A consumer brand wants an egg-shaped coding robot for children of 4 to 8. The child lays out printed command cards, the robot takes them in, and one press on its top starts it; another press stops it. It then drives the sequence on a floor mat, with light and sound. There is no screen, because parents buy it to keep children off screens.

The brand's character is fixed: a white and orange egg with glowing ring eyes, a smile and two stubby arms. A contract manufacturer builds it. The brand handles returns itself, so the robot must open with one screwdriver and close again undamaged. It lives indoors on floors and mats, and gets leaned on, poked and pulled.

| Need | Target or limit |
|---|---|
| Yearly volume | 50,000 |
| Height | at most 125 mm |
| Turning | on the spot, inside one 150 mm mat square |
| Mass without cards | at most 250 g |
| One step | 150 mm in at most 1.5 s, within 5 mm |
| Existing mats | 2 mm thick; drives on and off |
| Existing card artwork | 72 × 48 mm, face left whole |
| Supply in play | 3.7 V nominal, 1.5 W mean |
| Play per charge | 2 h |
| Charging | 5 V, USB-C |
| Press to start | at most 6 N |
| Child leaning on the top | 100 N, in the middle or about 20 mm to the rear or side |
| Push on the face | 70 N |
| Outward pull near an arm's lower end | 70 N |
| Standards | EN 71-1, ASTM F963, IEC 62115 |

**Design reasoning**

## What the mat and the child demand

The mat square sets the plan size: everything must turn within a 75 mm radius. The hardest drive case is the mat's 2 mm edge. The hardest structural cases are 100 N off centre on the top and 70 N pulling low on an arm.

I place the egg's widest point, 108 mm across, at a level seam 37 mm up. This leaves room for wheels beside the motors. Total height is 110 mm.

## Turning inside one square

| Choice | Taken | Rejected, and why |
|---|---|---|
| Drive | two driven wheels and a ball caster | four fixed wheels scrub sideways in each turn, which spoils the angle |
| Card reading | radio tag in the card, coil in the belly | an optical code takes up part of the card's face and needs a clean window underneath |
| Upper body | front and rear halves | a one-piece dome drawn upward needs slides for face and grille, and its inner slots are undercuts |
| Start button | floating cap on a spring | a central guide jams when pressed at the edge |

The wheels are 83 mm apart. Each arm's round outline has its centre 51 mm out and 8 mm ahead of the axle, with a radius of 20.4 mm. It therefore sweeps √(51² + 8²) + 20.4 = 72 mm, which leaves 3 mm a side.

Cell, speaker and caster lie at the back. I estimate the centre of mass 5 mm behind the axle and 43 mm up. The caster, 31.5 mm behind the axle, then carries 2.7 N × 5/31.5 = 0.4 N. It would lift at 9.81 × 5/43 = 1.1 m/s², so starts and stops are ramped at 0.8 m/s². If the robot still nods, a runner under the chin touches down after about 4°. It clears the floor by 2.4 mm, so it passes over a mat.

## Torque at the mat's edge

Each wheel carries about 1.1 N. Climbing 2 mm on a 21 mm radius gives a lever of √(21² − 19²) = 8.9 mm, so about 10 mN·m. An N20 gearmotor on one cell gives 15 mN·m rated and 37 at stall. Its free speed is 120 rpm, so at 15 mN·m it still turns 120 × (1 − 15/37) = 71 rpm. A speed of 150 mm/s needs 68.

A step takes 150/150 + 0.15/0.8 = 1.2 s. Encoders on the motors measure it. The tyre is moulded at 42 mm and grows to about 42.7 mm on its rim, so each robot's step is calibrated on a mat.

## Keeping a child's weight out of the gearbox

With 100 N placed 20 mm to one side, the nearer wheel takes 100 × 61.5/83 = 74 N. On the bare 3 mm shaft, 8.25 mm from the gearbox, that is 610 N·mm, or 230 MPa even before its flat is counted, and the gearbox bushes must react it.

So the hub's 6.6 mm journal runs in a sleeve on the motor cover, with 0.3 mm play on diameter. The sleeve reaches past the tyre's middle. At its root the bending is 74 × 6.15 = 455 N·mm, about 6.6 MPa. The motor sits under a foam pad and yields until the sleeve carries the load. The cover pries on its two screws with 74 × 29.6/16.6 = 132 N, or 66 N each. They run through the chassis into the lower shell.

With 100 N placed 20 mm to the rear, the caster takes 100 × 22.5/31.5 = 71 N. Its 14 mm polyamide ball bears on the crown of an acetal cup. It weighs 1.6 g, where a steel one would weigh 11 g. On a hard floor the 71 N press on a spot about 1.2 mm across, so 71/(π × 0.6²) = 63 MPa on average. Whether that leaves a flat on the ball is to be tested; if it does, a steel one must replace it, 9 g heavier.

## A button that can be hit anywhere

A plain guide pressed at the cap's front edge, 34 mm off centre, needs about 2 × 0.3 × 34 = 20 mm of length to slide freely. Only 16 mm lies between deck and spring seat. So the cap floats with 0.3 mm around it, and a spring holds four tabs up against ledges in the shells. Pressed off centre, it tilts about the far tabs.

The spring has 0.8 mm wire, 14 mm outside diameter and 4 coils, so about 0.39 N/mm. Compressed by 6 mm it gives 2.3 N; the switch adds 1.6 N, so a press takes about 4 N. After 2 mm the skirt lands on the deck, and the shells' ribs take the lean. A second press closes the same switch, and the controller is to turn both motors off; this is to be tested.

## Arms that get pulled

The pull acts 36 mm below the arm's peg: 70 × 36.3 = 2.5 N·m. Two screws alone, prying over half the peg's 8 mm height, would each see over 300 N. A socket 10 mm deep over an oval peg takes the moment instead, and the screws keep the arm on. Peg and wheel arch are one piece, held under the main board and by shelves in the shells.

## Reading, seeing and sounding

A card is 0.25 mm printed face, 0.1 mm tag and 0.2 mm non-slip back. The coil lies about 7 mm above the tag. The ball meets the 0.55 mm card edge at 23° and pushes it with 0.42 of its load, which the back must hold.

One smoked visor covers both eyes. Eight LEDs light each diffusing ring. The speaker faces 19 holes in the rear shell.

## Pieces and how they are made

| Pieces | Material | Process and what it asks |
|---|---|---|
| Shells, arches, pods, tips, discs, cap, deck, baffle, chassis, clamp, hubs, slider | ABS | injection moulding; 2.2 mm shells, 1.6 mm inner walls, 0.75° draft |
| Visor, eye rings, light bar, chin window | PC | injection moulding; gates out of sight |
| Motor covers, caster cup | acetal | injection moulding; low friction against hub and ball |
| Tyres | TPE | injection moulding; stripped off the core |
| Pads, bumper, smile backing, card layers | foam, rubber, fabric, card | die cutting |
| Cap spring | stainless steel 304 | coiling |
| Five boards | FR4 | etched and populated |

At 50,000 a year, moulds suit every plastic piece. White and orange areas are separate pieces, so no mould needs two colours. Gearmotors, cell, speaker, switches, connectors, tags, ball and 30 screws are bought.

## Wires, assembly and return repairs

Each kind of harness has its own number of poles, from 2 to 8, so only the two motor plugs can be swapped. These need left and right marks, which the model lacks. No wire crosses a turning joint. The head's wires pass through a clip on the deck, with enough slack to lay the head aside.

Caster, window, smile backing, antenna and port board go into the lower shell first. The chassis follows with cell and speaker, then the motors with their wheels, the arms and the main board. The head is built separately, plugged in and closed with four screws from below. For repair, those four open the body; two more free the cell's lid.

## Verdict on each target

| Target | Verdict |
|---|---|
| 50,000 a year | met for moulding: at about a minute a shot, one cavity makes the 100,000 hubs in 1,667 h; assembly time has to be worked out |
| Height 125 mm | met, 110 mm |
| Turn inside 150 mm | 144 mm, so it fits when centred; to be tested after a run of steps, as an error over 3 mm puts an arm across the line; one step's allowed 5 mm already does, so the arms must come in or a whole run's error stay under 3 mm |
| 250 g | missed: shells and arches 94, cap and face 32, chassis group 24, electronics and speaker 29, cell 22, motors 24, wheels 18, pods 18, screws and ball 15, so about 276 g |
| Step in 1.5 s, within 5 mm | time met, 1.2 s; accuracy to be tested |
| 2 mm mats | runner clears the mat by 0.4 mm, and the floor by 0.2 mm while only the caster is on the mat; grip at the edge to be tested |
| 72 × 48 mm cards, face whole | met, the cards are drawn at that size with the tag behind the face; reading range and the back's grip to be tested |
| 3.7 V, 1.5 W | voltage met; mean draw to be tested |
| 2 h | 1.2 Ah × 3.7 V / 1.5 W = 3 h on paper; to be tested |
| 5 V USB-C | socket and 0.28 A charger chosen for it; a C-to-C cable gives no power without 5.1 kΩ on each CC pin, so these resistors, not in the model yet, must be added |
| Press 6 N | about 4 N in the middle; edge presses to be tested |
| 100 N and 70 N loads | not shown; to be tested once the weakest places, named below, are strengthened |
| Opens with one screwdriver, closes undamaged | opening met, four like screws; how often their threads in the ABS can be reused is to be tested |
| Standards | to be tested |

The weakest places are the eye baffle, the chassis and the roots of the deck's ribs. I estimate 25 to 40 MPa there at full load. ABS yields at about 40 MPa, so its strength there isn't shown: these places need more section, and their stresses worked out, before release. It would also creep under a load that stays. The excess mass is the price of closed wheel arches and a boxed cell. Before release at least 26 g must come off, through thinner walls in shells, arches and pods. These weigh 112 g, so they must lose 23%, and more to make up for the section added at the weakest places and for a steel ball, if one is needed. Taken evenly, the 23% alone brings the shells from 2.2 to 1.7 mm, and the seam's 1 mm lip with its 0.1 mm play then leaves only 0.6 mm of wall outside it. A seam for thinner walls has to be worked out, and where the walls can give way without weakening what carries the loads. The model doesn't have the thinner walls yet. The mass, the 100 N and 70 N loads and the ramp must then be checked again.

design.py (build123d, millimetres) builds the pieces and their assembly, and ends with product, the parts list, where each made piece names the folder of its shop programs. Its other words: bodies: what moves as one, the first standing still; joins: how the copies of a body hold; joints: a tree, each at 0 in the pose drawn; holds_by: the pair that keeps a setting, or hand, or load; stops: copies that meet at the end of a range; followers: pushed along until they touch; rolls: how it runs on the floor; springs: their two ends; cables: drawn only; order: each copy with the way it comes from, and how far; show: about six seconds of the product at work; slack: loose by nature, but captive; along: threaded on before the wire is fixed; beside: lies by the product; bends: pressed aside as the other moves; yearly: how many are made in a year; spec: the ratings, loads, sizes and flows of such a product; drives: what moves each axis. Part 1 of 2:

FILE: design.py
"""Egg-shaped coding robot: two driven wheels, a cap button, ring eyes, and a reader for tagged cards in its belly."""

import functools
import math

from build123d import *


# ---- Mouldings in general
WALL = 2.2  # shells
WEB = 1.6  # inner pieces
RIB = 1.2
EAR = 2.4  # lugs that carry a load into a screw
DRAFT = 0.75  # degrees
SLOPE = math.tan(math.radians(DRAFT))
PLAY = 0.1  # a side, between pieces that locate each other
CRUSH, CRUSH_D = 0.1, 0.8  # how far crush ribs stand into what they grip, and their width
FILM = 0.04  # between curved faces that lie on each other
SCREW_D, SCREW_L, LONG_SCREW_L = 2.3, 8, 12  # thread-forming screws
PILOT, CLEAR, BOSS, HEAD_ROOM = 1.8, 2.5, 5, 5
TUBE = HEAD_ROOM + 2 * 1.3  # round a sunk screw head
BOARD, THIN_BOARD = 1.6, 1
LEAD_PITCH, LEAD_HOLE, WIRE = 2, 0.8, 0.9  # JST PH

# ---- The egg: Bezier poles (radius, height) of its outline above and below the seam
HEIGHT, RADIUS, SEAM, BELLY, BELLY_R = 110, 54, 37, 3.5, 30
DOME = [(0, HEIGHT), (20, HEIGHT), (45, 98), (RADIUS, 73), (RADIUS, SEAM)]
BOWL = [(RADIUS, SEAM), (RADIUS, 25), (48, 6), (40, BELLY), (BELLY_R, BELLY)]
FLOOR = BELLY + WALL
LIP_T, LIP_H, REVEAL, EDGE_R, SOFT_R = 1, 1.8, 0.3, 0.6, 0.4
BODY_SCREWS = [(23, -25, SEAM), (33.5, 29, SEAM - EAR)]  # tops of their tubes, and mirrored; the rear ones clamp the cell box's ears
TUBE_FLOOR = 2.8
BODY_BOSS_H, LIP_END = 11.5, 60.5  # the upright seam has its lip from here up
DOME_SCREW = (33, 84)  # x and z, and mirrored
DOME_BOSS_Y = -14
GRILLE_HOLE, GRILLE_PITCH, GRILLE_ROWS = 1.8, 3.6, (3, 4, 5, 4, 3)  # before the speaker, in the back

# ---- Wheels and their wells
AXLE_Y, WHEEL_R, WHEEL_W, WHEEL_X = -2.5, 21, 10.5, 36.3  # x of the inner face
RIM_R, BEAD_H, BEAD_W, SHOULDER_R = 17.5, 0.8, 3, 1.8
TREADS, TREAD_W, TREAD_DEEP = 26, 0.8, 0.6
HUB_D, SPOKES, TYRE_GRIP = 6.6, 6, 0.9  # the tyre is stretched over its rim
WELL_X, WELL_FRONT, WELL_REAR, ARCH_H = 35.4, 25, 20, 20.8
SHELF_X = 46
SLEEVE_D, SLEEVE_END, RUN = 9.6, 42.5, 0.3  # each hub runs in a sleeve that reaches past the tyre's middle; its play

# ---- Pods: half an egg each, the tip swung forward
POD_AT, POD_TILT, POD_SINK, POD_WALL, POD_SKIN = (52.5, -8.5, 32.6), 28, 1.5, 2.3, 1.1  # high enough for the socket to clear the stretched tyre
POD = [(0, 24.5), (15, 24.5), (27, -3), (25, -24.5), (0, -24.5)]
POD_EDGE_R = 0.8
TIP_LINE = [(-22, -12), (0, -18.6), (22, -12)]  # across and along the pod
DISC_AT, DISC_D, STEM_D = (-4.5, 1.3), 12, 7  # y and z from the pod's middle
POD_RIBS, POD_RIB_X = 6, 4
STEM_FLATS = (0.8, 0.4)  # unequal, so that a disc enters its own pod only, and only one way round
TIP_PIN, TIP_PIN_D = (5.5, 6, -20.4), 2.2  # its end, and its place across and along the pod, and mirrored
PEG_AT, PEG, PEG_PITCH, PEG_FLOOR = (5, 16.3), (15, 8), 7, 2.2  # an oval peg with two screws
PEG_GRIP = 10  # how far the pod's socket reaches over the peg

# ---- Face
VISOR_W, VISOR_TOP, VISOR_MID, VISOR_LOW = 66.4, 88.2, 66, 53.2
VISOR_FULL, VISOR_BROW, VISOR_CHEEK = 20.5, 80, 55  # poles of its outline
VISOR_SUNK, VISOR_RIM, VISOR_FLANGE, FLANGE_T = 0.4, 1.2, 1.8, 1.4
EYE_X, EYE_Z, EYE_OUT, EYE_IN = 19, 70, (10.3, 11), (6.3, 7)  # half width, half height
EYE_LEDS, LED_RING, LED_HOLE = 8, (8.3, 9), 2.8
EYE_FLOOR_Y, EYE_BOARD_Y = -31.4, -29  # front faces
EYE_BOARD = (62, 29, 14)  # width, height, corner radius
EYE_SCREWS = [(0, 62), (0, 78)]
BAFFLE_SCREW, BAFFLE_EAR_Y, BAFFLE_EAR_H = (38, 65), -21, 14
SILL_Z, SILL_Y, SILL_DEEP = 49, -31, 5  # a rib behind the narrow band under the visor
SMILE_X, SMILE_END, SMILE_LOW, SMILE_W = 10.8, 31, 28.5, 2.5
BACKING, CLOTH_T, BACKING_R, BACKING_TILT = (30, 8), 0.5, 51.8, 10  # the cloth behind the smile follows the shell
BACKING_AT = (0, -50.95, 29.7)
CHIN_Z, CHIN_D, CHIN_PAD_Y = 10.4, 3.6, -40

# ---- Cap
CAP_W, CAP_FRONT, CAP_REAR, CAP_GAP = 47, 35.3, 27, 0.3
CAP_FULL = (0.68, 0.58)  # how square its front and rear are
BAR_Y, BAR_L, BAR_W = -27.2, 20.5, 2
BAR_RELIEF = 1  # in the deck's rim, under the bar's flange
# The cap floats in its opening. Pressed off centre it tilts about its far tabs, and its skirt lands on the deck under the finger
CAP_TRAVEL, CAP_Z, OPENING_Z = 2, 101, 91.5  # the outline holds at CAP_Z
SKIRT_T, SKIRT_FRONT = 1.3, -31.4
TAB_Y, TAB_T, TAB_END, GUSSET = (15.5, 21.5), 1.8, 25.6, (7, 3)  # four tabs under the shells' ledges
LEG_W, LEG_SLIT, LEG_ROOT, LEG_END, BARB = 6, 1.2, 100, 86, 1  # two snap legs keep cap and spring on the deck
START_Y, CAP_LEADS_Y = -1, -12  # the start switch lies in the middle
BUMPER_D, BUMPER_T, BUMPER_GAP = 5, 5, 0.2  # takes what is left of the stroke once the switch has closed
SPRING_D, SPRING_WIRE, SPRING_FREE, SPRING_COILS, SPRING_SEAT = 14, 0.8, 22, 4, 106
DECK_Z, DECK_R, DECK_WINGS, DECK_RIB_H, DECK_BAND = 90, 34, (57.2, 44), 3.5, 19  # its top
DECK_WINDOWS = [(20, -27.4), (29, 15)]  # over the LEDs and over the wire clip: width and far edge
DECK_RIB_X, KEEPER_X, JAW_Y, JAW_Z, LEDGE_Y = 24.9, 28, 8, 85, 11  # the shells' slotted ribs
CLIP_Y, CLIP_Z, CLIP_W, CLIP_TIP = 12.2, 79, 3, -3  # keeps the head's wires clear of the screw bosses
CAP_BOARD_TOP, CAP_BOARD, CAP_BOARD_STEM, CAP_SCREW_X = 86.4, (29, 11), (16, -28.5), 11  # a T under the deck

# ---- Chassis and what it carries
CHASSIS_Z, CHASSIS_W, CHASSIS_L, CHASSIS_WINDOW = 16, 66, 26, (16, 14)  # its top
CHASSIS_PIN, PROP_X = 2.4, 10  # a rib props each motor's inner end
MOTOR_X, COVER_X, COVER_T, COVER_SCREW_X, COVER_SCREW_Y, COVER_EAR_W = 33.3, 12, 1.4, 28.6, 10, 8
POSTS, TIE_TOP = [(28.5, -18), (28.5, 13)], 23  # a web ties the front posts, which take a pull at a pod
MAIN_Z, MAIN_T, MAIN_W, MAIN_Y, MAIN_TAB = SEAM + WEB, 1.2, 64, (-21.2, 26), (36, -29)
SOCKETS = {"Left motor": (6, 16, 22), "Right motor": (6, -16, 22), "Port": (5, 0, 22), "Cell": (3, -24, 4),
           "Antenna": (4, -10.5, -24.5), "Speaker": (2, 0, -15), "Head": (8, 6.5, -24.5)}  # poles, x, y; each kind of harness has its own size
SPEAKER_Y, SPEAKER_Z, CLAMP_SCREW = 45.7, 48, (19.2, 44)  # behind the cell, where its weight bears on the caster
CRADLE_Y, CRADLE_Z, SWELL, REAR_WEB_X, REAR_WEB_TOP = 30.6, 25.4, 0.9, 25.2, 31
LID_TOP, LID_RIB_X, LEAD_NOTCH = 61.6, 20, (5.4, 3.2)
PAD, PAD_DROP = (40, 18, 1), 5
MOTOR_PAD, MOTOR_PAD_X, MOTOR_PAD_ROOM = (10, 6, 1), 19, 0.7  # foam, squeezed by 30%

# ---- Belly
BALL_D, BALL_Y, BALL_PLAY, COLLAR_Z, COLLAR_BORE, CUP_SCREW_X, CUP_EAR_Z = 14, 29, 0.2, 2.4, 11.8, 11.5, 11
SKID_W, SKID_GAP, SKID_Y = 2, 2.4, (-36.5, -32)  # a runner under the chin stops a nod, and clears a 2 mm mat
SKID_RAMP, SKID_ANGLE = 3, 20
ANTENNA_Z, ANTENNA = 7.5, (35, 21.5, 7)  # width, length, corner radius
ANTENNA_Y, ANTENNA_PIN_X, ANTENNA_PIN = -26.5, 9, 2
FERRITE_T, FERRITE_HOLE = 0.3, (23, 9)
BAY_Y, BAY_W, BAY_TOP = 43, 34, 24
PORT_Z, PORT_W, PORT_Y, PORT_SCREW, PORT_LEADS_Y = 17, 44, (25.5, 39.4), (18.5, 33), 27.4
USB_X, USB_MOUTH, SWITCH_X, SWITCH_Y = -7, BAY_Y - 0.5, 7, 37.2
LAMP_X, LAMP_HOLE = 15, 1.5  # the charge lamps, one each side
PLUG_GRIP = (13, 7, 0.5)  # recess for a USB-C plug's overmould: wide, high, deep
KNOB, KNOB_FLANGE = (4.4, 3.6, 3.6), (10, 4.2, 1.2)  # along x, high, along y

# ---- Cards
CARD, CARD_R = (72, 48), 3.5
CARD_T, TAG_T, BACK_T = 0.25, 0.1, 0.2  # the tag is sealed between the face and a non-slip back
CARDS = [(73, -97, 148, 0), (39, -130, 111, 1.2), (-1, -130, 78, 1.45), (-42, -100, 49, 1.15)]  # x, y, turn, lean on the card before

# ---- Bought units
MOTOR_W, MOTOR_H, MOTOR_GEARS, MOTOR_CAN, MOTOR_BACK = 12, 10, 9, 15, 32  # N20 gearmotor with encoder
SHAFT_D, SHAFT_FLAT, SHAFT_L, MOTOR_BOSS, MOTOR_BOSS_H, MOTOR_THREADS = 3, 2.5, 10, 4, 0.8, 9
SPEAKER_D, SPEAKER_H, SPEAKER_RIM, SPEAKER_RIM_H = 28, 5, 2, 0.6
SPEAKER_TRAY, SPEAKER_FLOOR, SPEAKER_CUP, SPEAKER_VENT, SPEAKER_SHEET = 2.6, 22, 13.5, 2.2, 0.5
CELL_T, CELL_W, CELL_L, CELL_BOARD = 6, 34, 51.5, 4.5  # 603450
TACT_W, TACT_H, TACT_BODY, TACT_BUTTON, TACT_TRAVEL = 6, 5, 3.5, 3.5, 0.25
SLIDE_BODY, SLIDE_LEVER, SLIDE_TRAVEL, SLIDE_LEGS = (8.6, 4.5, 4.4), (2, 4, 1.5), 2, 4.1
USB = (8.94, 6.8, 3.2)  # USB-C socket
USB_LEGS, USB_SLOT = [(4.32, -2.6), (4.32, -6.4)], (0.6, 1.2)  # from its mouth, and mirrored
PH_DEEP, PH_HIGH, PH_END, PH_OFF, PLUG_TOP = 4.5, 6, 1.95, -0.55, 7.9  # JST PH

DECK_UNDER, SKIRT_Z, BARB_Z = DECK_Z - WEB, DECK_Z + CAP_TRAVEL, DECK_Z - WEB - PLAY
COVER_W, COVER_TOP = MOTOR_W + 2 * (PLAY + COVER_T), MOTOR_H / 2 + MOTOR_PAD_ROOM + WEB
COVER_SLOT = COVER_W + 2 * ((MOTOR_H / 2 + COVER_TOP) * SLOPE + PLAY)
COVER_SCREWS = [(side * COVER_SCREW_X, AXLE_Y + end * COVER_SCREW_Y) for side in (1, -1) for end in (1, -1)]
CHASSIS_UNDER, CHASSIS_PINS = CHASSIS_Z - WEB, [(side * PROP_X, AXLE_Y + COVER_SCREW_Y) for side in (1, -1)]

UP, DOWN, FORE, AFT, LEFT, RIGHT = (0, 0, 1), (0, 0, -1), (0, -1, 0), (0, 1, 0), (1, 0, 0), (-1, 0, 0)
ON = (Align.CENTER, Align.CENTER, Align.MIN)
UNDER = (Align.CENTER, Align.CENTER, Align.MAX)
CUT, KEEP = Mode.SUBTRACT, Mode.INTERSECT


# ================================================================ Features that recur
def pairs(points):
    """Each point and its mirror image across the middle plane."""
    return [(side * p[0], *p[1:]) for p in points for side in (1, -1)]


def level(points, z):
    return [(x, y, z) for x, y in points]


def upright(points, y):
    return [(x, y, z) for x, z in points]


def pins(tips, d, length, way, mode=Mode.ADD):
    """Bosses or cored holes, d across at their tips, that widen by the draft along way."""
    with Locations(*[Plane(tip, z_dir=way) for tip in tips]):
        Cone(d / 2, d / 2 + length * SLOPE, length, align=ON, mode=mode)


def bores(starts, d, length, way):
    with Locations(*[Plane(start, z_dir=way) for start in starts]):
        Cylinder(d / 2, length, align=ON, mode=CUT)


def pilots(mouths, depth, way):
    """Drafted pilot holes for the screws, each with a lead-in."""
    with Locations(*[Plane(mouth, z_dir=way) for mouth in mouths]):
        Cone((PILOT + depth * SLOPE) / 2, (PILOT - depth * SLOPE) / 2, depth, align=ON, mode=CUT)
        Cone(SCREW_D / 2 + PLAY, PILOT / 2, 0.4, align=ON, mode=CUT)


def crush_ribs(starts, length, way):
    with Locations(*[Plane(start, z_dir=way) for start in starts]):
        Cylinder(CRUSH_D / 2, length, align=ON)


def slab(x, y, z, way=None):
    """A box between these limits; with way, it has them at one end and widens by the draft along way."""
    spans = [sorted(span) for span in (x, y, z)]
    if way is None:
        return Solid.make_box(*(b - a for a, b in spans), Plane(tuple(a for a, b in spans)))
    k = [abs(v) for v in way].index(1)
    (u0, u1), (v0, v1) = spans[(k + 1) % 3], spans[(k + 2) % 3]
    ends = []
    for at, g in zip(spans[k][::way[k]], (0, (spans[k][1] - spans[k][0]) * SLOPE)):
        corners = [(at, u, v) for u, v in ((u0 - g, v0 - g), (u1 + g, v0 - g), (u1 + g, v1 + g), (u0 - g, v1 + g))]
        ends.append(Wire.make_polygon([c[-k:] + c[:-k] for c in corners]))
    return Solid.make_loft(ends, ruled=True)


def both(x, y, z, way=None):
    """A slab on each side of the middle plane."""
    return [slab((side * x[0], side * x[1]), y, z, way) for side in (1, -1)]


def twice(solid):
    return [solid, solid.mirror(Plane.YZ)]


def about(middle, width):
    return middle - width / 2, middle + width / 2


def inside(poles, depth):
    """The curve that runs depth inside a Bezier outline."""
    curve = Edge.make_bezier(*[(r, 0, z) for r, z in poles])
    if not depth:
        return curve
    spots = [(curve.position_at(k / 24), curve.tangent_at(k / 24)) for k in range(25)]
    return Edge.make_spline([p + Vector(t.Z, 0, -t.X) * depth for p, t in spots], [spots[0][1], spots[-1][1]], scale=False)


def turned(curves, start=0, arc=360):
    """The solid between an outline and the z axis."""
    first, last = curves[0].position_at(0), curves[-1].position_at(1)
    corners = [p for p in (last, Vector(0, 0, last.Z), Vector(0, 0, first.Z), first)]
    lines = [Edge.make_line(a, b) for a, b in zip(corners, corners[1:]) if (a - b).length > 1e-6]
    return Solid.revolve(Face(Wire([*curves, *lines])).rotate(Axis.Z, start), arc, Axis.Z)


@functools.cache
def egg(depth=0):
    """All that lies deeper than depth under the body's skin."""
    return turned([inside(DOME, depth), inside(BOWL, depth)])


@functools.cache
def bowl(depth=0):
    return turned([inside(BOWL, depth)])


@functools.cache
def dome(depth=0, side=0):
    """The egg above its seam; side -1 gives the front half, 1 the rear."""
    return turned([inside(DOME, depth)], 180 * (side < 0), 180 if side else 360)


def layer(outer, inner, room):
    """What lies in room between two depths under the dome's skin."""
    with BuildPart() as skin:
        add(room)
        add(dome(outer), mode=KEEP)
        add(dome(inner), mode=CUT)
    return skin.part


def seam_band(outer, inner, y, low=SEAM):
    """The strip between two depths along the upright seam, from y[0] to y[1] and from z = low up."""
    a, b = inside(DOME, outer), inside(DOME, inner)
    half = Face(Wire([a, b, Edge.make_line(a @ 0, b @ 0), Edge.make_line(a @ 1, b @ 1)]))
    with BuildPart() as band:
        extrude(half.translate((0, y[0], 0)), y[1] - y[0], dir=AFT)
        mirror(about=Plane.YZ)
        add(slab(about(0, 3 * RADIUS), about(0, RADIUS), (0, low)), mode=CUT)
    return band.part


def arch_outline(x, grow, foot):
    with BuildSketch(Plane.YZ.offset(x)) as outline:
        with BuildLine():
            EllipticalCenterArc((0, SEAM), WELL_REAR + grow, ARCH_H + grow, start_angle=0, arc_size=90)
            EllipticalCenterArc((0, SEAM), WELL_FRONT + grow, ARCH_H + grow, start_angle=90, arc_size=90)
            feet = [(-WELL_FRONT - grow, SEAM - foot), (WELL_REAR + grow, SEAM - foot)] if foot else []
            Polyline((-WELL_FRONT - grow, SEAM), *feet, (WELL_REAR + grow, SEAM))
        make_face()
    return outline.sketch.face().outer_wire()


def arch_room(grow=0, start=WELL_X, foot=1):
    """The room over the left wheel, with twice the usual draft."""
    end = RADIUS + 2
    return Solid.make_loft([arch_outline(x, grow + (x - RADIUS) * 2 * SLOPE, foot) for x in (start, end)], ruled=True)


def visor_room(grow=0):
    """The visor's outline, drawn through the face."""
    x, top, low = VISOR_W / 2 + grow, VISOR_TOP + grow, VISOR_LOW - grow
    full, brow, cheek = VISOR_FULL + 0.6 * grow, VISOR_BROW + 0.6 * grow, VISOR_CHEEK - 0.8 * grow
    with BuildPart() as room:
        with BuildSketch(Plane.XZ.offset(15)):
            with BuildLine():
                for side in (1, -1):
                    Bezier((0, top), (side * full, top), (side * x, brow), (side * x, VISOR_MID))
                    Bezier((side * x, VISOR_MID), (side * x, cheek), (side * full, low), (0, low))
            make_face()
        extrude(amount=RADIUS)
    return room.part


def eye_room(half, grow, way, back=EYE_FLOOR_Y):
    """An oval through the left eye, from y = back forward; it widens to the front by way times the draft."""
    ends = []
    for y in (back, -RADIUS):
        g = grow + way * (EYE_FLOOR_Y - y - 10) * SLOPE
        ends.append(Wire([Edge.make_ellipse(half[1] + g, half[0] + g, Plane((EYE_X, y, EYE_Z), x_dir=UP, z_dir=FORE))]))
    return Solid.make_loft(ends, ruled=True)


def cap_outline(grow, z):
    x, curves = CAP_W / 2 + grow, []
    for y, full in zip((-CAP_FRONT - grow, CAP_REAR + grow), CAP_FULL):
        curves += [Edge.make_bezier((s * x, 0, z), (s * x, full * y, z), (s * full * x, y, z), (0, y, z)) for s in (1, -1)]
    return Wire(curves)


def cap_room(grow=0, low=DECK_Z, high=HEIGHT + 2):
    """The cap's outline, drafted from below."""
    return Solid.make_loft([cap_outline(grow + (CAP_Z - z) * SLOPE, z) for z in (low, high)], ruled=True)


def bar_room(grow=0):
    with BuildPart() as room:
        with BuildSketch(Plane.XY.offset(DECK_Z)):
            with Locations((0, BAR_Y)):
                SlotOverall(BAR_L + 2 * grow, BAR_W + 2 * grow)
        extrude(amount=HEIGHT - DECK_Z)
    return room.part


def cover_slots(start, end):
    """The motor covers drop into these."""
    return both((start, end), about(AXLE_Y, COVER_SLOT), (CHASSIS_Z - PLAY, SEAM + LIP_H), UP)


def smile_room(length, grow=0):
    with BuildPart() as smile:
        with BuildSketch(Plane.XZ.offset(RADIUS - 6)):
            SlotArc(Edge.make_three_point_arc((-SMILE_X, SMILE_END), (0, SMILE_LOW), (SMILE_X, SMILE_END)), SMILE_W + 2 * grow)
        extrude(amount=length)
    return smile.part


def port_room(length):
    """Openings for the USB-C socket, the power slider and the charge lamps."""
    with BuildPart() as ports:
        with BuildSketch(Plane.XZ.offset(WEB + 1 - BAY_Y)):
            with Locations((USB_X, PORT_Z + BOARD + USB[2] / 2)):
                SlotOverall(USB[0] + 0.5, USB[2] + 0.5)
            with Locations((SWITCH_X, PORT_Z + BOARD + SLIDE_BODY[2] / 2)):
                Rectangle(KNOB[0] + SLIDE_TRAVEL + 0.6, KNOB[1] + 0.4)
            with Locations(*pairs([(LAMP_X, PORT_Z + BOARD + LAMP_HOLE / 4)])):
                Circle(LAMP_HOLE / 2)
        extrude(amount=-length)
        with BuildSketch(Plane.XZ.offset(PLUG_GRIP[2] - BAY_Y)):
            with Locations((USB_X, PORT_Z + BOARD + USB[2] / 2)):
                RectangleRounded(*PLUG_GRIP[:2], 1.5)
        extrude(amount=-length)
    return ports.part


def skin_edges(part, near):
    """The edges on the body's outer skin whose middles pass the test near."""
    skin = egg().shell()
    return [e for e in part.edges() if near(e @ 0.5) and all(skin.distance_to(e @ t) < 0.005 for t in (0.2, 0.5, 0.8))]


def lead_row(poles, x=0):
    return [x + (k - (poles - 1) / 2) * LEAD_PITCH for k in range(poles)]


# ================================================================ Shells
def skid_runner():
    (front, rear), rise = SKID_Y, SKID_RAMP * math.tan(math.radians(SKID_ANGLE))
    with BuildPart() as runner:
        with BuildSketch(Plane.YZ) as side:
            Polygon((front, SKID_GAP), (rear, SKID_GAP), (rear + 1.5 * SKID_RAMP, SKID_GAP + 1.5 * rise), (front - 1.5 * SKID_RAMP, FLOOR + 1),
                    (front - 1.5 * SKID_RAMP, FLOOR + 0.3), (front - SKID_RAMP, SKID_GAP + rise), align=None)
            fillet(side.vertices().filter_by(lambda v: v.Y < SKID_GAP + rise + PLAY), 3)
        extrude(amount=SKID_W / 2, both=True)
    return runner.part


@functools.cache
def make_lower_shell():
    tubes, well_y, ball = pairs(BODY_SCREWS), (-WELL_FRONT, WELL_REAR), (0, BALL_Y, BALL_D / 2)
    cross_ribs = about(AXLE_Y, 2 * COVER_SCREW_Y)
    with BuildPart() as fittings:
        add(both((WELL_X - WEB, RADIUS + 2), (-WELL_FRONT - WEB, WELL_REAR + WEB), (0, SEAM), DOWN))
        add(slab(about(0, BAY_W + 2 * WEB), (BAY_Y - WEB, RADIUS), (0, BAY_TOP + WEB), DOWN))
        pins(tubes, TUBE, SEAM, DOWN)
        pins(level(COVER_SCREWS, CHASSIS_UNDER), BOSS, CHASSIS_UNDER, DOWN)
        add([slab(about(0, 2 * WELL_X - WEB), about(y, RIB), (0, CHASSIS_UNDER), DOWN) for y in cross_ribs])  # the chassis rests on these
        add(both(about(PROP_X, RIB), cross_ribs, (0, CHASSIS_UNDER), DOWN))
        pins(level(CHASSIS_PINS, CHASSIS_Z + 1), CHASSIS_PIN, CHASSIS_Z, DOWN)
        pins(level(pairs([PORT_SCREW]), PORT_Z), BOSS, PORT_Z, DOWN)
        pins(level(pairs([(CUP_SCREW_X, BALL_Y)]), CUP_EAR_Z), BOSS, CUP_EAR_Z, DOWN)
        add([r for y in (-4, 4) for r in both((5, 14), about(ANTENNA_Y + y, WEB), (0, ANTENNA_Z), DOWN)])  # the antenna is stuck on these
        pins(level(pairs([(ANTENNA_PIN_X, ANTENNA_Y)]), ANTENNA_Z + 2), ANTENNA_PIN, FLOOR, DOWN)
        add(slab(about(0, 2 * CHIN_D), (-RADIUS, CHIN_PAD_Y), (0, CHIN_Z + 3), DOWN))
        add(egg(WALL / 2), mode=KEEP)
    with BuildPart() as lip:  # its inside runs out into the wall
        with BuildSketch(Plane.XY.offset(SEAM - 2 * LIP_H)):
            Circle(RADIUS - WALL + LIP_T)
            with Locations((0, sum(well_y) / 2)):
                Rectangle(3 * RADIUS, WELL_FRONT + WELL_REAR + 2 * (WEB + REVEAL), mode=CUT)
        extrude(amount=3 * LIP_H)
        pins([(0, 0, SEAM - 2 * LIP_H)], 2 * (RADIUS - WALL + LIP_T - RIB), 3 * LIP_H, UP, CUT)
    with BuildPart() as shell:
        add(bowl())
        add(bowl(WALL), mode=CUT)
        add([lip.part, fittings.part, skid_runner()])
        add(both((WELL_X, RADIUS + 5), well_y, (0, SEAM), DOWN), mode=CUT)
        fillet(skin_edges(shell.part, lambda p: abs(p.X) > WELL_X - 1 and well_y[0] - 1 < p.Y < well_y[1] + 1 and p.Z < SEAM - 1), EDGE_R)
        with BuildSketch(Plane.XY.offset(SEAM)):  # the seam's shadow line; the dome seats on the screws' line
            Circle(RADIUS + 1)
            Circle(RADIUS - WALL + LIP_T, mode=CUT)
        extrude(amount=-REVEAL, mode=CUT)
        add([*cover_slots(WELL_X - 2 * WEB, WELL_X + 1), smile_room(10)], mode=CUT)
        bores([(0, CHIN_PAD_Y + 1, CHIN_Z)], CHIN_D, 10, FORE)
        fillet(skin_edges(shell.part, lambda p: p.Y < CHIN_PAD_Y and abs(p.X) < SMILE_X + SMILE_W and CHIN_Z - CHIN_D / 2 - PLAY < p.Z < SEAM - 2), SOFT_R)
        add(slab(about(0, BAY_W), (BAY_Y, RADIUS + 2), (0, BAY_TOP), DOWN), mode=CUT)  # room for a USB-C plug's grip
        add(port_room(WEB + 2), mode=CUT)
        pins([(x, y, z - TUBE_FLOOR) for x, y, z in tubes], HEAD_ROOM, SEAM, DOWN, CUT)
        fillet(skin_edges(shell.part, lambda p: any(math.hypot(p.X - x, p.Y - y) < TUBE / 2 for x, y, _ in tubes)), SOFT_R)
        bores(tubes, CLEAR, TUBE_FLOOR, DOWN)
        pilots(level(COVER_SCREWS, CHASSIS_UNDER), CHASSIS_UNDER - FLOOR, DOWN)
        pilots(level(pairs([PORT_SCREW]), PORT_Z), PORT_Z - FLOOR - 2, DOWN)
        pilots(level(pairs([(CUP_SCREW_X, BALL_Y)]), CUP_EAR_Z), SCREW_L - EAR + 0.6, DOWN)
        with Locations((0, BALL_Y, COLLAR_Z)):  # a collar keeps the caster ball in
            Cone(BALL_D / 2 + 0.3, BALL_D / 2 + 3, FLOOR - COLLAR_Z - 0.3, align=ON)
            Cylinder(COLLAR_BORE / 2, FLOOR, align=ON, mode=CUT)
        with Locations(ball):
            Sphere(BALL_D / 2 + BALL_PLAY, mode=CUT)
    return shell.part


def slotted_ribs(side, x, thick, top, root, jaw):
    """A rib each side whose slot, tapered and with lead-ins, takes what lies between the deck's underside and top."""
    way, far, lead = (0, side, 0), side * RADIUS, 3
    with BuildPart() as ribs:
        add(both(about(x, thick), (side * LEDGE_Y, far), (DECK_Z, HEIGHT), way))
        if jaw:
            add(both(about(x, thick), (side * JAW_Y, far), (JAW_Z, DECK_Z + PLAY), way))
        slot = [(0, top + 1.2), (LEDGE_Y, top + 1.2), (LEDGE_Y + lead, top + (root - LEDGE_Y - lead) * SLOPE), (root, top), (root, DECK_UNDER),
                (JAW_Y + lead, DECK_UNDER - (root - JAW_Y - lead) * SLOPE), (JAW_Y, DECK_UNDER - 1), (0, DECK_UNDER - 1)]
        with BuildSketch(Plane.YZ):
            Polygon(*[(side * y, z) for y, z in slot], align=None)
        extrude(amount=RADIUS, both=True, mode=CUT)
    return ribs.part


def half_dome(side):
    """What the front (-1) and the rear shell (1) have in common."""
    x, y, _ = BODY_SCREWS[side > 0]
    far, top = side * RADIUS, SEAM + BODY_BOSS_H
    way, crown = (0, side, 0), SEAM + ARCH_H + WEB
    with BuildPart() as shelves:  # keep the wheel arches down when a pod is pulled
        add(both((SHELF_X, RADIUS), (0, far), (crown - 1, crown + WEB), way))
        add(twice(arch_room(WEB + 1.5 * PLAY)), mode=CUT)
    with BuildPart() as fittings:
        add(both(about(x, RIB), (y + side * 2, far), (SEAM + LIP_H + 0.5, top - 0.5), UP))
        add(both(about(x, BOSS + 2), (y - side * (BOSS / 2 + 0.5), far), (top - WEB + 0.3, top), way))
        add(slotted_ribs(side, DECK_RIB_X, WEB, SKIRT_Z + TAB_T, DECK_WINGS[1] / 2 + PLAY, jaw=True))  # carry the deck, and stop the cap's tabs
        add(slotted_ribs(side, KEEPER_X, RIB, DECK_Z + PLAY, DECK_R, jaw=False))  # keep the deck down
        add(shelves.part)
        if side > 0:  # keep the cell's lid down in a fall
            add(both(about(LID_RIB_X, RIB), (CRADLE_Y + 2, far), (LID_TOP + 2 * PLAY, LID_TOP + 12), way))
        add(dome(WALL / 2), mode=KEEP)
    with BuildPart() as shell:
        add(dome(0, side))
        add(dome(WALL, side), mode=CUT)
        add(twice(arch_room()), mode=CUT)
        fillet(skin_edges(shell.part, lambda p: abs(p.X) > WELL_X and SEAM + 1 < p.Z < SEAM + ARCH_H + 1 and abs(p.Y) > 1), EDGE_R)
        with Locations((0, 0, SEAM)):  # rebate for the lower shell's lip
            Cylinder(RADIUS - WALL + LIP_T + PLAY, LIP_H + 2 * PLAY, align=ON, mode=CUT)
        add(fittings.part)
        pins(level(pairs([(x, y)]), SEAM), BOSS, BODY_BOSS_H - 0.5, UP)
        pilots(level(pairs([(x, y)]), SEAM), BODY_BOSS_H - WEB, UP)
    return shell.part


@functools.cache
def make_front_shell():
    dome_screws, baffle_screws = upright(pairs([DOME_SCREW]), DOME_BOSS_Y), upright(pairs([BAFFLE_SCREW]), BAFFLE_EAR_Y)
    with BuildPart() as bosses:
        pins(dome_screws + baffle_screws, BOSS, 20, FORE)
        add(both((BAFFLE_SCREW[0], RADIUS), (BAFFLE_EAR_Y - 0.5, -RADIUS), about(BAFFLE_SCREW[1], RIB), FORE))
        add(dome(WALL / 2), mode=KEEP)
    with BuildPart() as shell:
        add(half_dome(-1))
        add(visor_room(), mode=CUT)
        fillet(skin_edges(shell.part, lambda p: p.Y < -WELL_FRONT - 5 and VISOR_LOW - 1 < p.Z < VISOR_TOP + 1), EDGE_R)
        add(seam_band(WALL - LIP_T - PLAY, WALL + 0.5, (-LIP_H - 2 * PLAY, 0), LIP_END - 3 * PLAY), mode=CUT)
        add(cap_room(CAP_GAP, OPENING_Z), mode=CUT)
        add([bosses.part, layer(WALL / 2, WALL + SILL_DEEP, slab(about(0, 2 * RADIUS), (SILL_Y, -RADIUS), about(SILL_Z, RIB), FORE))])
        pilots(dome_screws, SCREW_L + 1, FORE)
        pilots(baffle_screws, SCREW_L - 0.8, FORE)
    return shell.part


def grille_holes():
    rise = GRILLE_PITCH * math.sin(math.radians(60))
    return [((k - (n - 1) / 2) * GRILLE_PITCH, SPEAKER_Z + (row - (len(GRILLE_ROWS) - 1) / 2) * rise) for row, n in enumerate(GRILLE_ROWS) for k in range(n)]


@functools.cache
def make_rear_shell():
    tips = upright(pairs([DOME_SCREW]), DOME_BOSS_Y)
    with BuildPart() as tubes:
        pins(tips, TUBE, RADIUS, AFT)
        add(dome(WALL / 2), mode=KEEP)
    with BuildPart() as shell:
        add(half_dome(1))
        add(seam_band(WALL - LIP_T, WALL - FILM, (-LIP_H, 0), LIP_END))
        add(seam_band(-1, REVEAL, (0, REVEAL)), mode=CUT)
        add(cap_room(CAP_GAP, OPENING_Z), mode=CUT)
        add(tubes.part)
        pins(upright(pairs([DOME_SCREW]), DOME_BOSS_Y + WEB), HEAD_ROOM, RADIUS, AFT, CUT)
        bores(tips, CLEAR, WEB, AFT)
        pins(upright(grille_holes(), RADIUS + 1), GRILLE_HOLE, 3 * WALL, FORE, CUT)
    return shell.part


PEG_SCREWS = [(PEG_AT[0] + side * PEG_PITCH / 2, PEG_AT[1]) for side in (1, -1)]  # from the pod's middle


def peg_oval(grow, start, length, way, taper):
    """The left pod's peg, grown by grow, from x = start along way; built about the pod's middle."""
    with BuildPart() as oval:
        with BuildSketch(Plane.YZ.offset(start)):
            with Locations(PEG_AT):
                SlotOverall(PEG[0] + 2 * grow, PEG[1] + 2 * grow)
        extrude(amount=length, dir=way, taper=taper)
    return oval.part


PEG_SEATS = [(POD_AT[0] - PEG_FLOOR, POD_AT[1] + y, POD_AT[2] + z) for y, z in PEG_SCREWS]  # under the screws' heads


@functools.cache
def make_left_arch():
    """The top of a wheel well, with the peg for its pod."""
    back, end = WELL_X - WEB, POD_AT[0]
    peg_y, peg_top = POD_AT[1] + PEG_AT[0], POD_AT[2] + PEG_AT[1] + PEG[1] / 2
    with BuildPart() as webs:  # prop the peg against the roof, and reach over the pod's socket to the shelves
        for y in (peg_y - PEG_PITCH / 2, peg_y, peg_y + PEG_PITCH / 2):
            add(slab((WELL_X - 0.5, end - PEG_GRIP - 2 * PLAY), about(y, RIB + 0.2), (peg_top - 1, HEIGHT), RIGHT))
            add(slab((WELL_X - 0.5, SHELF_X + 1), about(y, RIB), (peg_top + RIB + 0.6, HEIGHT), RIGHT))
        add(arch_room(WEB / 2, back), mode=KEEP)
    with BuildPart() as arch:
        add(arch_room(WEB, back, 0))
        add(egg(WALL + 0.2), mode=KEEP)
        add(arch_room(), mode=CUT)
        add(slab((WELL_X, RADIUS), about(0, RADIUS + 10), (0, SEAM), LEFT), mode=CUT)  # drafts its feet
        add([peg_oval(0, 0, end - WELL_X + 0.5, RIGHT, -DRAFT).translate(POD_AT), webs.part])
        pins(PEG_SEATS, HEAD_ROOM, end - back, RIGHT, CUT)
        bores(PEG_SEATS, CLEAR, PEG_FLOOR, LEFT)
        add(slab((back, WELL_X), about(AXLE_Y, COVER_SLOT), (WHEEL_R + COVER_TOP + PLAY, SEAM)))  # closes the slot over the motor cover
        for x, post_y in POSTS:  # forked ears, clamped under the main board
            add(slab((x - 3, back), about(post_y, 2 * BOSS), about(SEAM + WEB / 2, WEB - (BOSS + 6) * SLOPE), LEFT))
            with BuildSketch(Plane.XY.offset(SEAM + WEB / 2)):
                with Locations((x - 3, post_y)):
                    SlotCenterToCenter(6, CLEAR)
            extrude(amount=WEB, both=True, mode=CUT)
    return arch.part


def mirrored(left):
    with BuildPart() as right:
        add(mirror(left, Plane.YZ, mode=Mode.PRIVATE))
    return right.part


def make_right_arch():
    return mirrored(make_left_arch())


# ================================================================ Pods, built about the middle of the rim; x is outward
@functools.cache
def pod_body(depth=0):
    """All that lies deeper than depth under the left pod's skin; it goes on behind the rim."""
    return turned([inside(POD, depth)], 180).translate((-POD_SINK, 0, 0)).rotate(Axis.X, -POD_TILT)


@functools.cache
def pod_skin():
    with BuildPart() as skin:
        add(pod_body())
        split(bisect_by=Plane.YZ)
        fillet(skin.faces().filter_by(GeomType.PLANE)[0].edges(), POD_EDGE_R)
    return skin.part


def tip_outline(x, gap):
    with BuildSketch(Plane.YZ.offset(x).rotated((-POD_TILT, 0, 0))) as outline:
        with BuildLine():
            line = [(y, z - gap) for y, z in TIP_LINE]
            ThreePointArc(*line)
            Polyline(line[-1], (line[-1][0], -30), (line[0][0], -30), line[0])
        make_face()
    return outline.sketch.face().outer_wire()


def tip_room(gap=0):
    """All that lies under the tip's line, which is drafted outward."""
    return Solid.make_loft([tip_outline(x, gap - (x - POD_RIB_X) * 2 * SLOPE) for x in (-0.2, 20)], ruled=True)


def disc_room(d):
    return Solid.make_cylinder(d / 2, 30, Plane((0, *DISC_AT), z_dir=LEFT))


def disc_stem(d, start):
    """A drafted stem or bore with two flats, from x = start outward."""
    with BuildPart() as stem:
        with BuildSketch(Plane.YZ.offset(start)):
            with Locations(DISC_AT):
                Circle(d / 2)
                with Locations((-STEM_FLATS[0] / 2 - 1, -STEM_FLATS[1] / 2 - 1)):
                    Rectangle(d - STEM_FLATS[0] + 2, d - STEM_FLATS[1] + 2, mode=KEEP)
        extrude(amount=20, taper=-DRAFT)
    return stem.part


TIP_PINS = [tuple(Vector(TIP_PIN[0], side * TIP_PIN[1], TIP_PIN[2]).rotate(Axis.X, -POD_TILT)) for side in (1, -1)]


@functools.cache
def make_left_pod():
    tips, wall = [(0, y, z) for y, z in PEG_SCREWS], FILM + PEG_GRIP * SLOPE + RIB
    with BuildPart() as socket:  # takes the leverage of a pull at the pod's tip; the screws only keep it on
        add(peg_oval(wall, -PEG_GRIP, PEG_GRIP + 20, LEFT, -DRAFT))
        split(bisect_by=Plane.YZ.offset(POD_EDGE_R / 2), keep=Keep.BOTTOM)
    bore = peg_oval(FILM + PEG_GRIP * SLOPE, -PEG_GRIP, PEG_GRIP + 20, LEFT, DRAFT)
    with BuildPart() as fittings:
        for k in range(POD_RIBS):
            rib = slab((POD_RIB_X, 20), about(0, RIB - 0.2), (0, 30), LEFT)
            add(rib.rotate(Axis.X, 360 * k / POD_RIBS - POD_TILT + 30).translate((0, *DISC_AT)))
        pins([(POD_RIB_X - 1, *DISC_AT)], STEM_D + 2.6, 20, LEFT)
        add(peg_oval(wall, -PEG_GRIP, PEG_GRIP + 20, LEFT, -DRAFT))
        add(bore, mode=CUT)
        pins(tips, BOSS, 20, LEFT)  # bear on the peg's end
        pins([(x - WEB, y, z) for x, y, z in TIP_PINS], TIP_PIN_D + 2.4, 20, LEFT)
        add(slab((0.5, 20), about(PEG_AT[0], PEG[0] + 1), about(PEG_AT[1], RIB), LEFT))
        add(pod_body(POD_WALL - 0.5), mode=KEEP)
    with BuildPart() as recesses:
        add([tip_room(), disc_room(DISC_D + 2 * PLAY)])
        add(pod_body(POD_SKIN), mode=CUT)
    with BuildPart() as pod:
        add(pod_skin())
        add(pod_body(POD_WALL), mode=CUT)
        add([fittings.part, socket.part - bore])
        add([recesses.part, disc_stem(STEM_D + PLAY, POD_RIB_X - 1)], mode=CUT)
        pins([(x - 0.3, y, z) for x, y, z in TIP_PINS], TIP_PIN_D + PLAY, 20, LEFT, CUT)
        pilots(tips, SCREW_L - PEG_FLOOR + 0.6, LEFT)
    return pod.part


@functools.cache
def make_left_tip():
    with BuildPart() as studs:
        pins(TIP_PINS, TIP_PIN_D - PLAY, 20, LEFT)
        add(pod_body(POD_SKIN / 2), mode=KEEP)
    with BuildPart() as tip:
        add(pod_skin())
        add(tip_room(PLAY), mode=KEEP)
        add(pod_body(POD_SKIN - FILM), mode=CUT)
        add(studs.part)
    return tip.part


@functools.cache
def make_left_disc():
    with BuildPart() as stem:
        add(disc_stem(STEM_D - PLAY, POD_RIB_X - 1))
        add(pod_body(POD_SKIN / 2), mode=KEEP)
    with BuildPart() as hollow:
        pins([(20, *DISC_AT)], STEM_D - 4, 20, RIGHT)
        add(pod_body(POD_SKIN + 0.2), mode=KEEP)
    with BuildPart() as disc:
        add(disc_room(DISC_D))
        add(pod_body(), mode=KEEP)
        fillet(disc.faces().filter_by(GeomType.REVOLUTION)[0].edges(), REVEAL)
        add(pod_body(POD_SKIN - FILM), mode=CUT)
        add(stem.part)
        add(hollow.part, mode=CUT)
    return disc.part


def make_right_pod():
    return mirrored(make_left_pod())


def make_right_tip():
    return mirrored(make_left_tip())


def make_right_disc():
    return mirrored(make_left_disc())


# ================================================================ Wheels, built about their axis; z is outward from the inner face
def make_hub():
    face, mid = WHEEL_W - 0.4, WHEEL_W / 2
    web, lean = face - 1 - WEB, (mid - BEAD_W / 2) * SLOPE
    flat, deep, sunk = SHAFT_FLAT - SHAFT_D / 2, MOTOR_X + SHAFT_L - WHEEL_X, CRUSH_D / 2 - CRUSH
    with BuildPart() as hub:
        with BuildSketch(Plane.XZ):
            with BuildLine():
                Polyline((0, web + WEB), (RIM_R - 3.2, web + WEB), (RIM_R - 2.2, face), (RIM_R - lean, face), (RIM_R, mid + BEAD_W / 2),
                         (RIM_R + BEAD_H, mid + BEAD_W / 2 - BEAD_H), (RIM_R + BEAD_H, mid - BEAD_W / 2 + BEAD_H), (RIM_R, mid - BEAD_W / 2),
                         (RIM_R - lean, 0.4), (RIM_R - WEB, 0.4), (RIM_R - WEB - 0.2, web), (HUB_D + 1, web), (0, web - 1.4), close=True)
            make_face()
        revolve(axis=Axis.Z)
        pins([(0, 0, 0)], HUB_D, web, UP)  # journal
        add([slab((SLEEVE_D / 2 + 1, RIM_R - 1), about(0, 1), (web - 3, web), UP).rotate(Axis.Z, 360 * k / SPOKES) for k in range(SPOKES)])
        with BuildSketch():  # D bore for the N20's 3 mm shaft
            Circle(SHAFT_D / 2)
            with Locations((0, flat)):
                Rectangle(SHAFT_D, SHAFT_D, align=(Align.CENTER, Align.MIN), mode=CUT)
        extrude(amount=deep, mode=CUT)
        crush_ribs([(0, flat + sunk, 0), *pairs([((SHAFT_D / 2 + sunk) * math.cos(math.pi / 6), -(SHAFT_D / 2 + sunk) / 2, 0)])], deep, UP)
        Cone(SHAFT_D / 2 + 0.3, SHAFT_D / 2 - 0.6, 0.9, align=ON, mode=CUT)
    return hub.part


def make_tyre():
    mid, bore = WHEEL_W / 2, RIM_R - TYRE_GRIP / 2
    with BuildPart() as tyre:
        with BuildSketch(Plane.XZ) as section:
            with BuildLine():
                Polyline((WHEEL_R, 0), (bore, 0), (bore, mid - BEAD_W / 2), (bore + BEAD_H, mid - BEAD_W / 2 + BEAD_H),
                         (bore + BEAD_H, mid + BEAD_W / 2 - BEAD_H), (bore, mid + BEAD_W / 2), (bore, WHEEL_W), (WHEEL_R, WHEEL_W), close=True)
            make_face()
            fillet(section.vertices().group_by(Axis.X)[-1], SHOULDER_R)
        revolve(axis=Axis.Z)
        with PolarLocations(WHEEL_R, TREADS):
            Box(2 * TREAD_DEEP, TREAD_W, 3 * WHEEL_W, mode=CUT)
    return tyre.part


# ================================================================ Face
FLANGE_IN = WALL + FILM + FLANGE_T  # depth of the visor flange's back
PANEL = WALL + 2 * FILM  # depth of the baffle's face


@functools.cache
def make_visor():
    """One smoked pane; the eyes shine through it."""
    with BuildPart() as hollow:
        add(visor_room(-VISOR_RIM))
        add(dome(WALL), mode=KEEP)
    with BuildPart() as visor:
        add(layer(VISOR_SUNK, WALL + 0.5, visor_room(-PLAY)))
        add(layer(WALL + FILM, FLANGE_IN, visor_room(VISOR_FLANGE)))
        add(hollow.part, mode=CUT)
    return visor.part


def led_places():
    """x and z of the LEDs behind both rings."""
    turns = [2 * math.pi * (k + 0.5) / EYE_LEDS for k in range(EYE_LEDS)]
    return [(side * (EYE_X + LED_RING[0] * math.cos(t)), EYE_Z + LED_RING[1] * math.sin(t)) for side in (1, -1) for t in turns]


@functools.cache
def make_baffle():
    back, (x, z) = EYE_FLOOR_Y + RIB, BAFFLE_SCREW
    leg = about(VISOR_W / 2 + 0.3, EAR)
    with BuildPart() as hollow:
        add(visor_room(-3.2))
        add(dome(PANEL + RIB), mode=KEEP)
    with BuildPart() as wells:
        add(twice(eye_room(EYE_OUT, RIB, 1, back)))
        pins(upright(EYE_SCREWS, EYE_BOARD_Y), BOSS - 0.6, 25, FORE)
        add([rib for up in (-4.5, 0, 4.5) for rib in both((EYE_X + EYE_IN[0] - 1, leg[0] + 0.4), (back, -RADIUS), about(z + up, WEB), FORE)])  # tie the ears' legs to the wells
        add(dome(PANEL + WEB / 2), mode=KEEP)
        add(layer(WALL, FLANGE_IN + 0.3, visor_room(3) - visor_room(-VISOR_RIM - PLAY - FILM)), mode=CUT)  # clears the visor's rim
    with BuildPart() as pupils:
        add(twice(eye_room(EYE_IN, 0, -1, EYE_FLOOR_Y + 0.5)))
        add(dome(PANEL), mode=KEEP)
    with BuildPart() as cores:
        add(twice(eye_room(EYE_IN, -RIB, -1, back + 1)))
        add(dome(PANEL + RIB), mode=KEEP)
    with BuildPart() as ears:
        add(both(leg, (BAFFLE_EAR_Y + EAR, -40), about(z, BAFFLE_EAR_H), FORE))
        add(dome(FLANGE_IN + WEB / 2), mode=KEEP)
        add(both((leg[0], x + 2.6), (BAFFLE_EAR_Y, BAFFLE_EAR_Y + EAR), about(z, BAFFLE_EAR_H)))
    with BuildPart() as baffle:
        add(layer(PANEL, FLANGE_IN + 0.5, visor_room(-VISOR_RIM - PLAY)))
        add(layer(FLANGE_IN + FILM, FLANGE_IN + WEB, visor_room(VISOR_FLANGE)))
        add(hollow.part, mode=CUT)
        add([wells.part, ears.part])
        add(twice(eye_room(EYE_OUT, 0, 1)), mode=CUT)
        add(pupils.part)
        add(cores.part, mode=CUT)
        bores(upright(led_places(), back + 1), LED_HOLE, RIB + 2, FORE)
        bores(upright(pairs([BAFFLE_SCREW]), BAFFLE_EAR_Y), CLEAR, EAR, AFT)
        pilots(upright(EYE_SCREWS, EYE_BOARD_Y), SCREW_L + 1, FORE)
    return baffle.part


@functools.cache
def make_left_ring():
    """A diffuser close behind the visor, whose skirt stands on the floor of its well."""
    with BuildPart() as hollow:
        add(eye_room(EYE_OUT, -1.6, -1, EYE_FLOOR_Y + 1))
        add(dome(PANEL + RIB), mode=KEEP)
    with BuildPart() as ring:  # the fine dots of its glow are a texture of the mould
        add(eye_room(EYE_OUT, -2 * PLAY, 2))
        add(dome(PANEL), mode=KEEP)
        add(hollow.part, mode=CUT)
        add(eye_room(EYE_IN, PLAY, -1, EYE_FLOOR_Y + 1), mode=CUT)
    return ring.part


def make_right_ring():
    return mirrored(make_left_ring())


def make_chin_window():
    """A clear plug before the light sensor."""
    d = CHIN_D - 2 * PLAY
    with BuildPart() as window:
        pins([(0, CHIN_PAD_Y - 8, CHIN_Z)], d - 0.2, 8, AFT)
        add(egg(0.4), mode=KEEP)
        add(slab(about(0, 2 * CHIN_D), (CHIN_PAD_Y + PLAY / 2, CHIN_PAD_Y + RIB), about(CHIN_Z, d + 1.4)))
        pins([(0, CHIN_PAD_Y, CHIN_Z)], d, RIB, AFT)
    return window.part


# ================================================================ Cap
BUMPER_Z = CAP_BOARD_TOP + TACT_H + BUMPER_GAP
CAP_SCREWS = pairs([(CAP_SCREW_X, START_Y)])


def cross(across, low, thick=RIB):
    """Two crossed ribs over the start switch, from the cap's roof down to low."""
    return [slab(about(0, a), about(START_Y, b), (low, HEIGHT), UP) for a, b in ((across, thick), (thick, across))]


def snap_leg():
    x = CAP_W / 2 + (CAP_Z - SKIRT_Z) * SLOPE
    with BuildPart() as leg:
        with BuildSketch(Plane.XZ.offset(-START_Y)):
            Polygon((x - SKIRT_T, SKIRT_Z + 1), (x - SKIRT_T + 0.15, LEG_END), (x, LEG_END), (x + BARB, BARB_Z - 0.4), (x + BARB, BARB_Z),
                    (x - FILM, BARB_Z), (x - 3 * FILM, SKIRT_Z + 1), align=None)
        extrude(amount=LEG_W, both=True)
        add(slab(about(x, 10), about(START_Y, LEG_W - 2 * PLAY - FILM), (LEG_END, SKIRT_Z + 1), UP), mode=KEEP)
    return leg.part

@functools.cache
def make_cap():
    top, toe = SKIRT_Z + TAB_T, CAP_W / 2 - 2 * PLAY
    tabs = [[side * y for y in TAB_Y] for side in (1, -1)]
    with BuildPart() as chord:
        add(slab(about(0, CAP_W), (SKIRT_FRONT, SKIRT_FRONT + SKIRT_T), (SKIRT_Z, HEIGHT), UP))
        add(cap_room(-SKIRT_T / 2), mode=KEEP)
    with BuildPart() as skirt:
        add(cap_room(-FILM, SKIRT_Z))
        add([slab(about(0, 2 * TAB_END), span, (SKIRT_Z, top)) for span in tabs])
        for y in (y for span in tabs for y in about(sum(span) / 2, TAB_Y[1] - TAB_Y[0] - RIB)):
            with BuildSketch(Plane.XZ.offset(-y)):
                Polygon((toe, top), (toe - GUSSET[0], top + GUSSET[1]), (GUSSET[0] - toe, top + GUSSET[1]), (-toe, top), align=None)
            extrude(amount=RIB / 2, both=True)
        add(cap_room(-SKIRT_T), mode=CUT)
        add(slab(about(0, CAP_W), (SKIRT_FRONT + PLAY, RADIUS), (SKIRT_Z, HEIGHT), UP).fuse(slab(about(0, DECK_WINGS[0]), about(0, DECK_WINGS[1]), (SKIRT_Z, HEIGHT))), mode=KEEP)
        for y in about(START_Y, LEG_W + LEG_SLIT):
            add(slab(about(0, 2 * CAP_W), about(y, LEG_SLIT), (DECK_Z, LEG_ROOT), DOWN), mode=CUT)
    with BuildPart() as fittings:
        add([skirt.part, chord.part, *twice(snap_leg())])
        add(cross(BUMPER_D, BUMPER_Z + BUMPER_T, WEB) + cross(SPRING_D - 2 * SPRING_WIRE - 0.8, SPRING_SEAT - 3) + cross(SPRING_D + 1.5, SPRING_SEAT))
        add(dome(WALL / 2), mode=KEEP)
    with BuildPart() as cap:
        add(layer(0, WALL, cap_room()))
        add(bar_room(PLAY), mode=CUT)
        fillet(skin_edges(cap.part, lambda p: math.hypot(p.X, p.Y) > 1 and abs(p.Y) > 1), SOFT_R)
        add(fittings.part)
    return cap.part


def make_bumper():
    with BuildPart() as bumper:
        Cylinder(BUMPER_D / 2, BUMPER_T, align=ON)
    return bumper.part


def make_light_bar():
    with BuildPart() as bar:
        add(layer(0, WALL + 0.5, bar_room()))
        add(layer(WALL + FILM, WALL + RIB, bar_room(1.2)))
    return bar.part


def deck_pocket(grow, front, rear):
    """What lies over the deck within the cap's outline, grown by grow, and between front and rear; it widens upward."""
    top = DECK_Z + DECK_RIB_H
    with BuildPart() as pocket:
        add(Solid.make_loft([cap_outline(grow, DECK_Z), cap_outline(grow + DECK_RIB_H * SLOPE, top)], ruled=True))
        add(slab(about(0, CAP_W), (front, rear), (DECK_Z, top), UP), mode=KEEP)
    return pocket.part


@functools.cache
def make_cap_deck():
    band, inset, top = about(START_Y, DECK_BAND), SKIRT_T + 0.9, DECK_Z + DECK_RIB_H
    clip_w = DECK_WINDOWS[1][0]
    with BuildPart() as ribs:  # a rim within the cap's skirt, and a rib each side of the switch
        add(cap_room(-inset - PLAY, DECK_Z, top))
        add(slab(about(0, CAP_W), (SKIRT_FRONT + inset, RADIUS), (DECK_Z, top), DOWN), mode=KEEP)
        for front, rear in ((SKIRT_FRONT + inset + RIB, band[0]), (band[0] + RIB, band[1] - RIB), (band[1], RADIUS)):
            add(deck_pocket(-inset - RIB, front, rear), mode=CUT)
        add(slab(about(0, CAP_W), (SKIRT_FRONT, BAR_Y), (top - BAR_RELIEF, top), UP), mode=CUT)
    with BuildPart() as clip:
        add(slab((CLIP_TIP, clip_w / 2 + WEB), about(CLIP_Y, CLIP_W), (CLIP_Z - WEB, DECK_UNDER), UP))
        add(slab((CLIP_TIP + RIB, clip_w / 2 - 2 * PLAY), about(CLIP_Y, 2 * CLIP_W), (CLIP_Z, DECK_Z), UP), mode=CUT)
        add(slab(about(CLIP_TIP, 2 * WEB), about(CLIP_Y, 2 * CLIP_W), (CLIP_Z + 2, DECK_Z)), mode=CUT)
    with BuildPart() as deck:
        with BuildSketch(Plane.XY.offset(DECK_UNDER)):
            with Locations((0, (SKIRT_FRONT + CAP_REAR) / 2)):
                Rectangle(2 * DECK_RIB_X - WEB - 0.8, CAP_REAR - SKIRT_FRONT + 0.4)  # slides between the shells' ribs
            Circle(DECK_R, mode=KEEP)
            RectangleRounded(*DECK_WINGS, 1)
            for (wide, far), near in zip(DECK_WINDOWS, about(START_Y, DECK_BAND + 2)):
                with Locations((0, (near + far) / 2)):
                    RectangleRounded(wide, abs(far - near), 1, mode=CUT)
        extrude(amount=WEB)
        add([ribs.part, clip.part])
        add(both((CAP_W / 2 - inset + 2 * PLAY, CAP_W / 2 + CAP_GAP + 0.15), about(START_Y, LEG_W + 1.2), (DECK_UNDER, DECK_Z), UP), mode=CUT)  # for the snap legs
        pins([(0, START_Y, top)], SPRING_D - 2 * SPRING_WIRE - 0.6, DECK_RIB_H, DOWN)  # centres the spring
        pins([(0, START_Y, DECK_UNDER)], TACT_W + 3.4, top - DECK_UNDER, UP, CUT)
        pins(level(CAP_SCREWS, CAP_BOARD_TOP), BOSS, DECK_UNDER - CAP_BOARD_TOP, UP)
        pins(level(CAP_SCREWS, CAP_BOARD_TOP + SCREW_L + 0.4), BOSS - 0.4, CAP_BOARD_TOP + SCREW_L + 0.4 - DECK_Z, DOWN)
        pilots(level(CAP_SCREWS, CAP_BOARD_TOP), SCREW_L - 0.8, UP)
    return deck.part


def make_cap_spring():
    with BuildPart() as spring:
        Cylinder(SPRING_D / 2, SPRING_SEAT - DECK_Z, align=ON)
        Cylinder(SPRING_D / 2 - SPRING_WIRE, SPRING_SEAT - DECK_Z, align=ON, mode=CUT)
    return spring.part


# ================================================================ Chassis
HORN_BACK = SPEAKER_Y - SPEAKER_RIM_H - SPEAKER_SHEET - 1.4
HORN_R = SPEAKER_D / 2 + PLAY + WEB
CRADLE_X, CRADLE_BACK = CELL_L / 2 + 0.6, CRADLE_Y + PAD[2] + CELL_T + SWELL  # inside the cell's box, on its floor
CRADLE_WALL = WEB + (SPEAKER_Z - CRADLE_Z) * SLOPE
BOX_X, BOX_Y = CRADLE_X + CRADLE_WALL, (CRADLE_Y - CRADLE_WALL, CRADLE_BACK + CRADLE_WALL)  # outside, where tray and lid meet
CELL_LEADS_X = (CELL_BOARD - CELL_L) / 2


def horn(side):
    """The lower (-1) or upper half (1) of the speaker's seat, which flares toward the grille."""
    r, lip = SPEAKER_D / 2 + PLAY, SPEAKER_D / 2 - 1.4
    front, rear = SPEAKER_Y + FILM, SPEAKER_Y - SPEAKER_RIM_H - SPEAKER_SHEET - FILM
    with BuildPart() as half:
        with BuildSketch(Plane.XY.offset(SPEAKER_Z)):
            with BuildLine():
                Polyline((lip + 2, RADIUS), (lip, front + 0.05), (r, front), (r, rear), (lip, rear - 0.05), (lip, HORN_BACK), (HORN_R, HORN_BACK + 0.1),
                         (HORN_R, front + WEB), (lip + 2 + WEB, RADIUS), close=True)
            make_face()
        revolve(axis=Axis((0, 0, SPEAKER_Z), (0, -side, 0)), revolution_arc=180)
        if side > 0:
            add(dome(WALL + 0.4), mode=KEEP)
        else:
            pins([(0, 0, CRADLE_Z)], 2 * (RADIUS - WALL) - 2.2, SPEAKER_Z, UP, KEEP)
    return half.part


def clamp_flanges(z):
    """Join the speaker's seat, the cell's box and the two screws."""
    x, y = CLAMP_SCREW
    with BuildPart() as flanges:
        with BuildSketch(Plane.XY.offset(z)):
            Polygon((HORN_R - 1, BOX_Y[1] - 0.6), (x + BOSS, BOX_Y[1] - 0.6), (x + 2, y + 1.5), (x, y + BOSS / 2), (HORN_R - 1, y + BOSS / 2), align=None)
            with Locations(CLAMP_SCREW):
                Circle(BOSS / 2 + PLAY)
            mirror(about=Plane.YZ)
        extrude(amount=WEB)
    return flanges.part


def tray_shape(reach=2):
    """The outside of the cell's tray, drafted from its rim, to reach behind its back."""
    return slab(about(0, 2 * BOX_X), (BOX_Y[0], BOX_Y[1] + reach), (CRADLE_Z - WEB, SPEAKER_Z), DOWN)
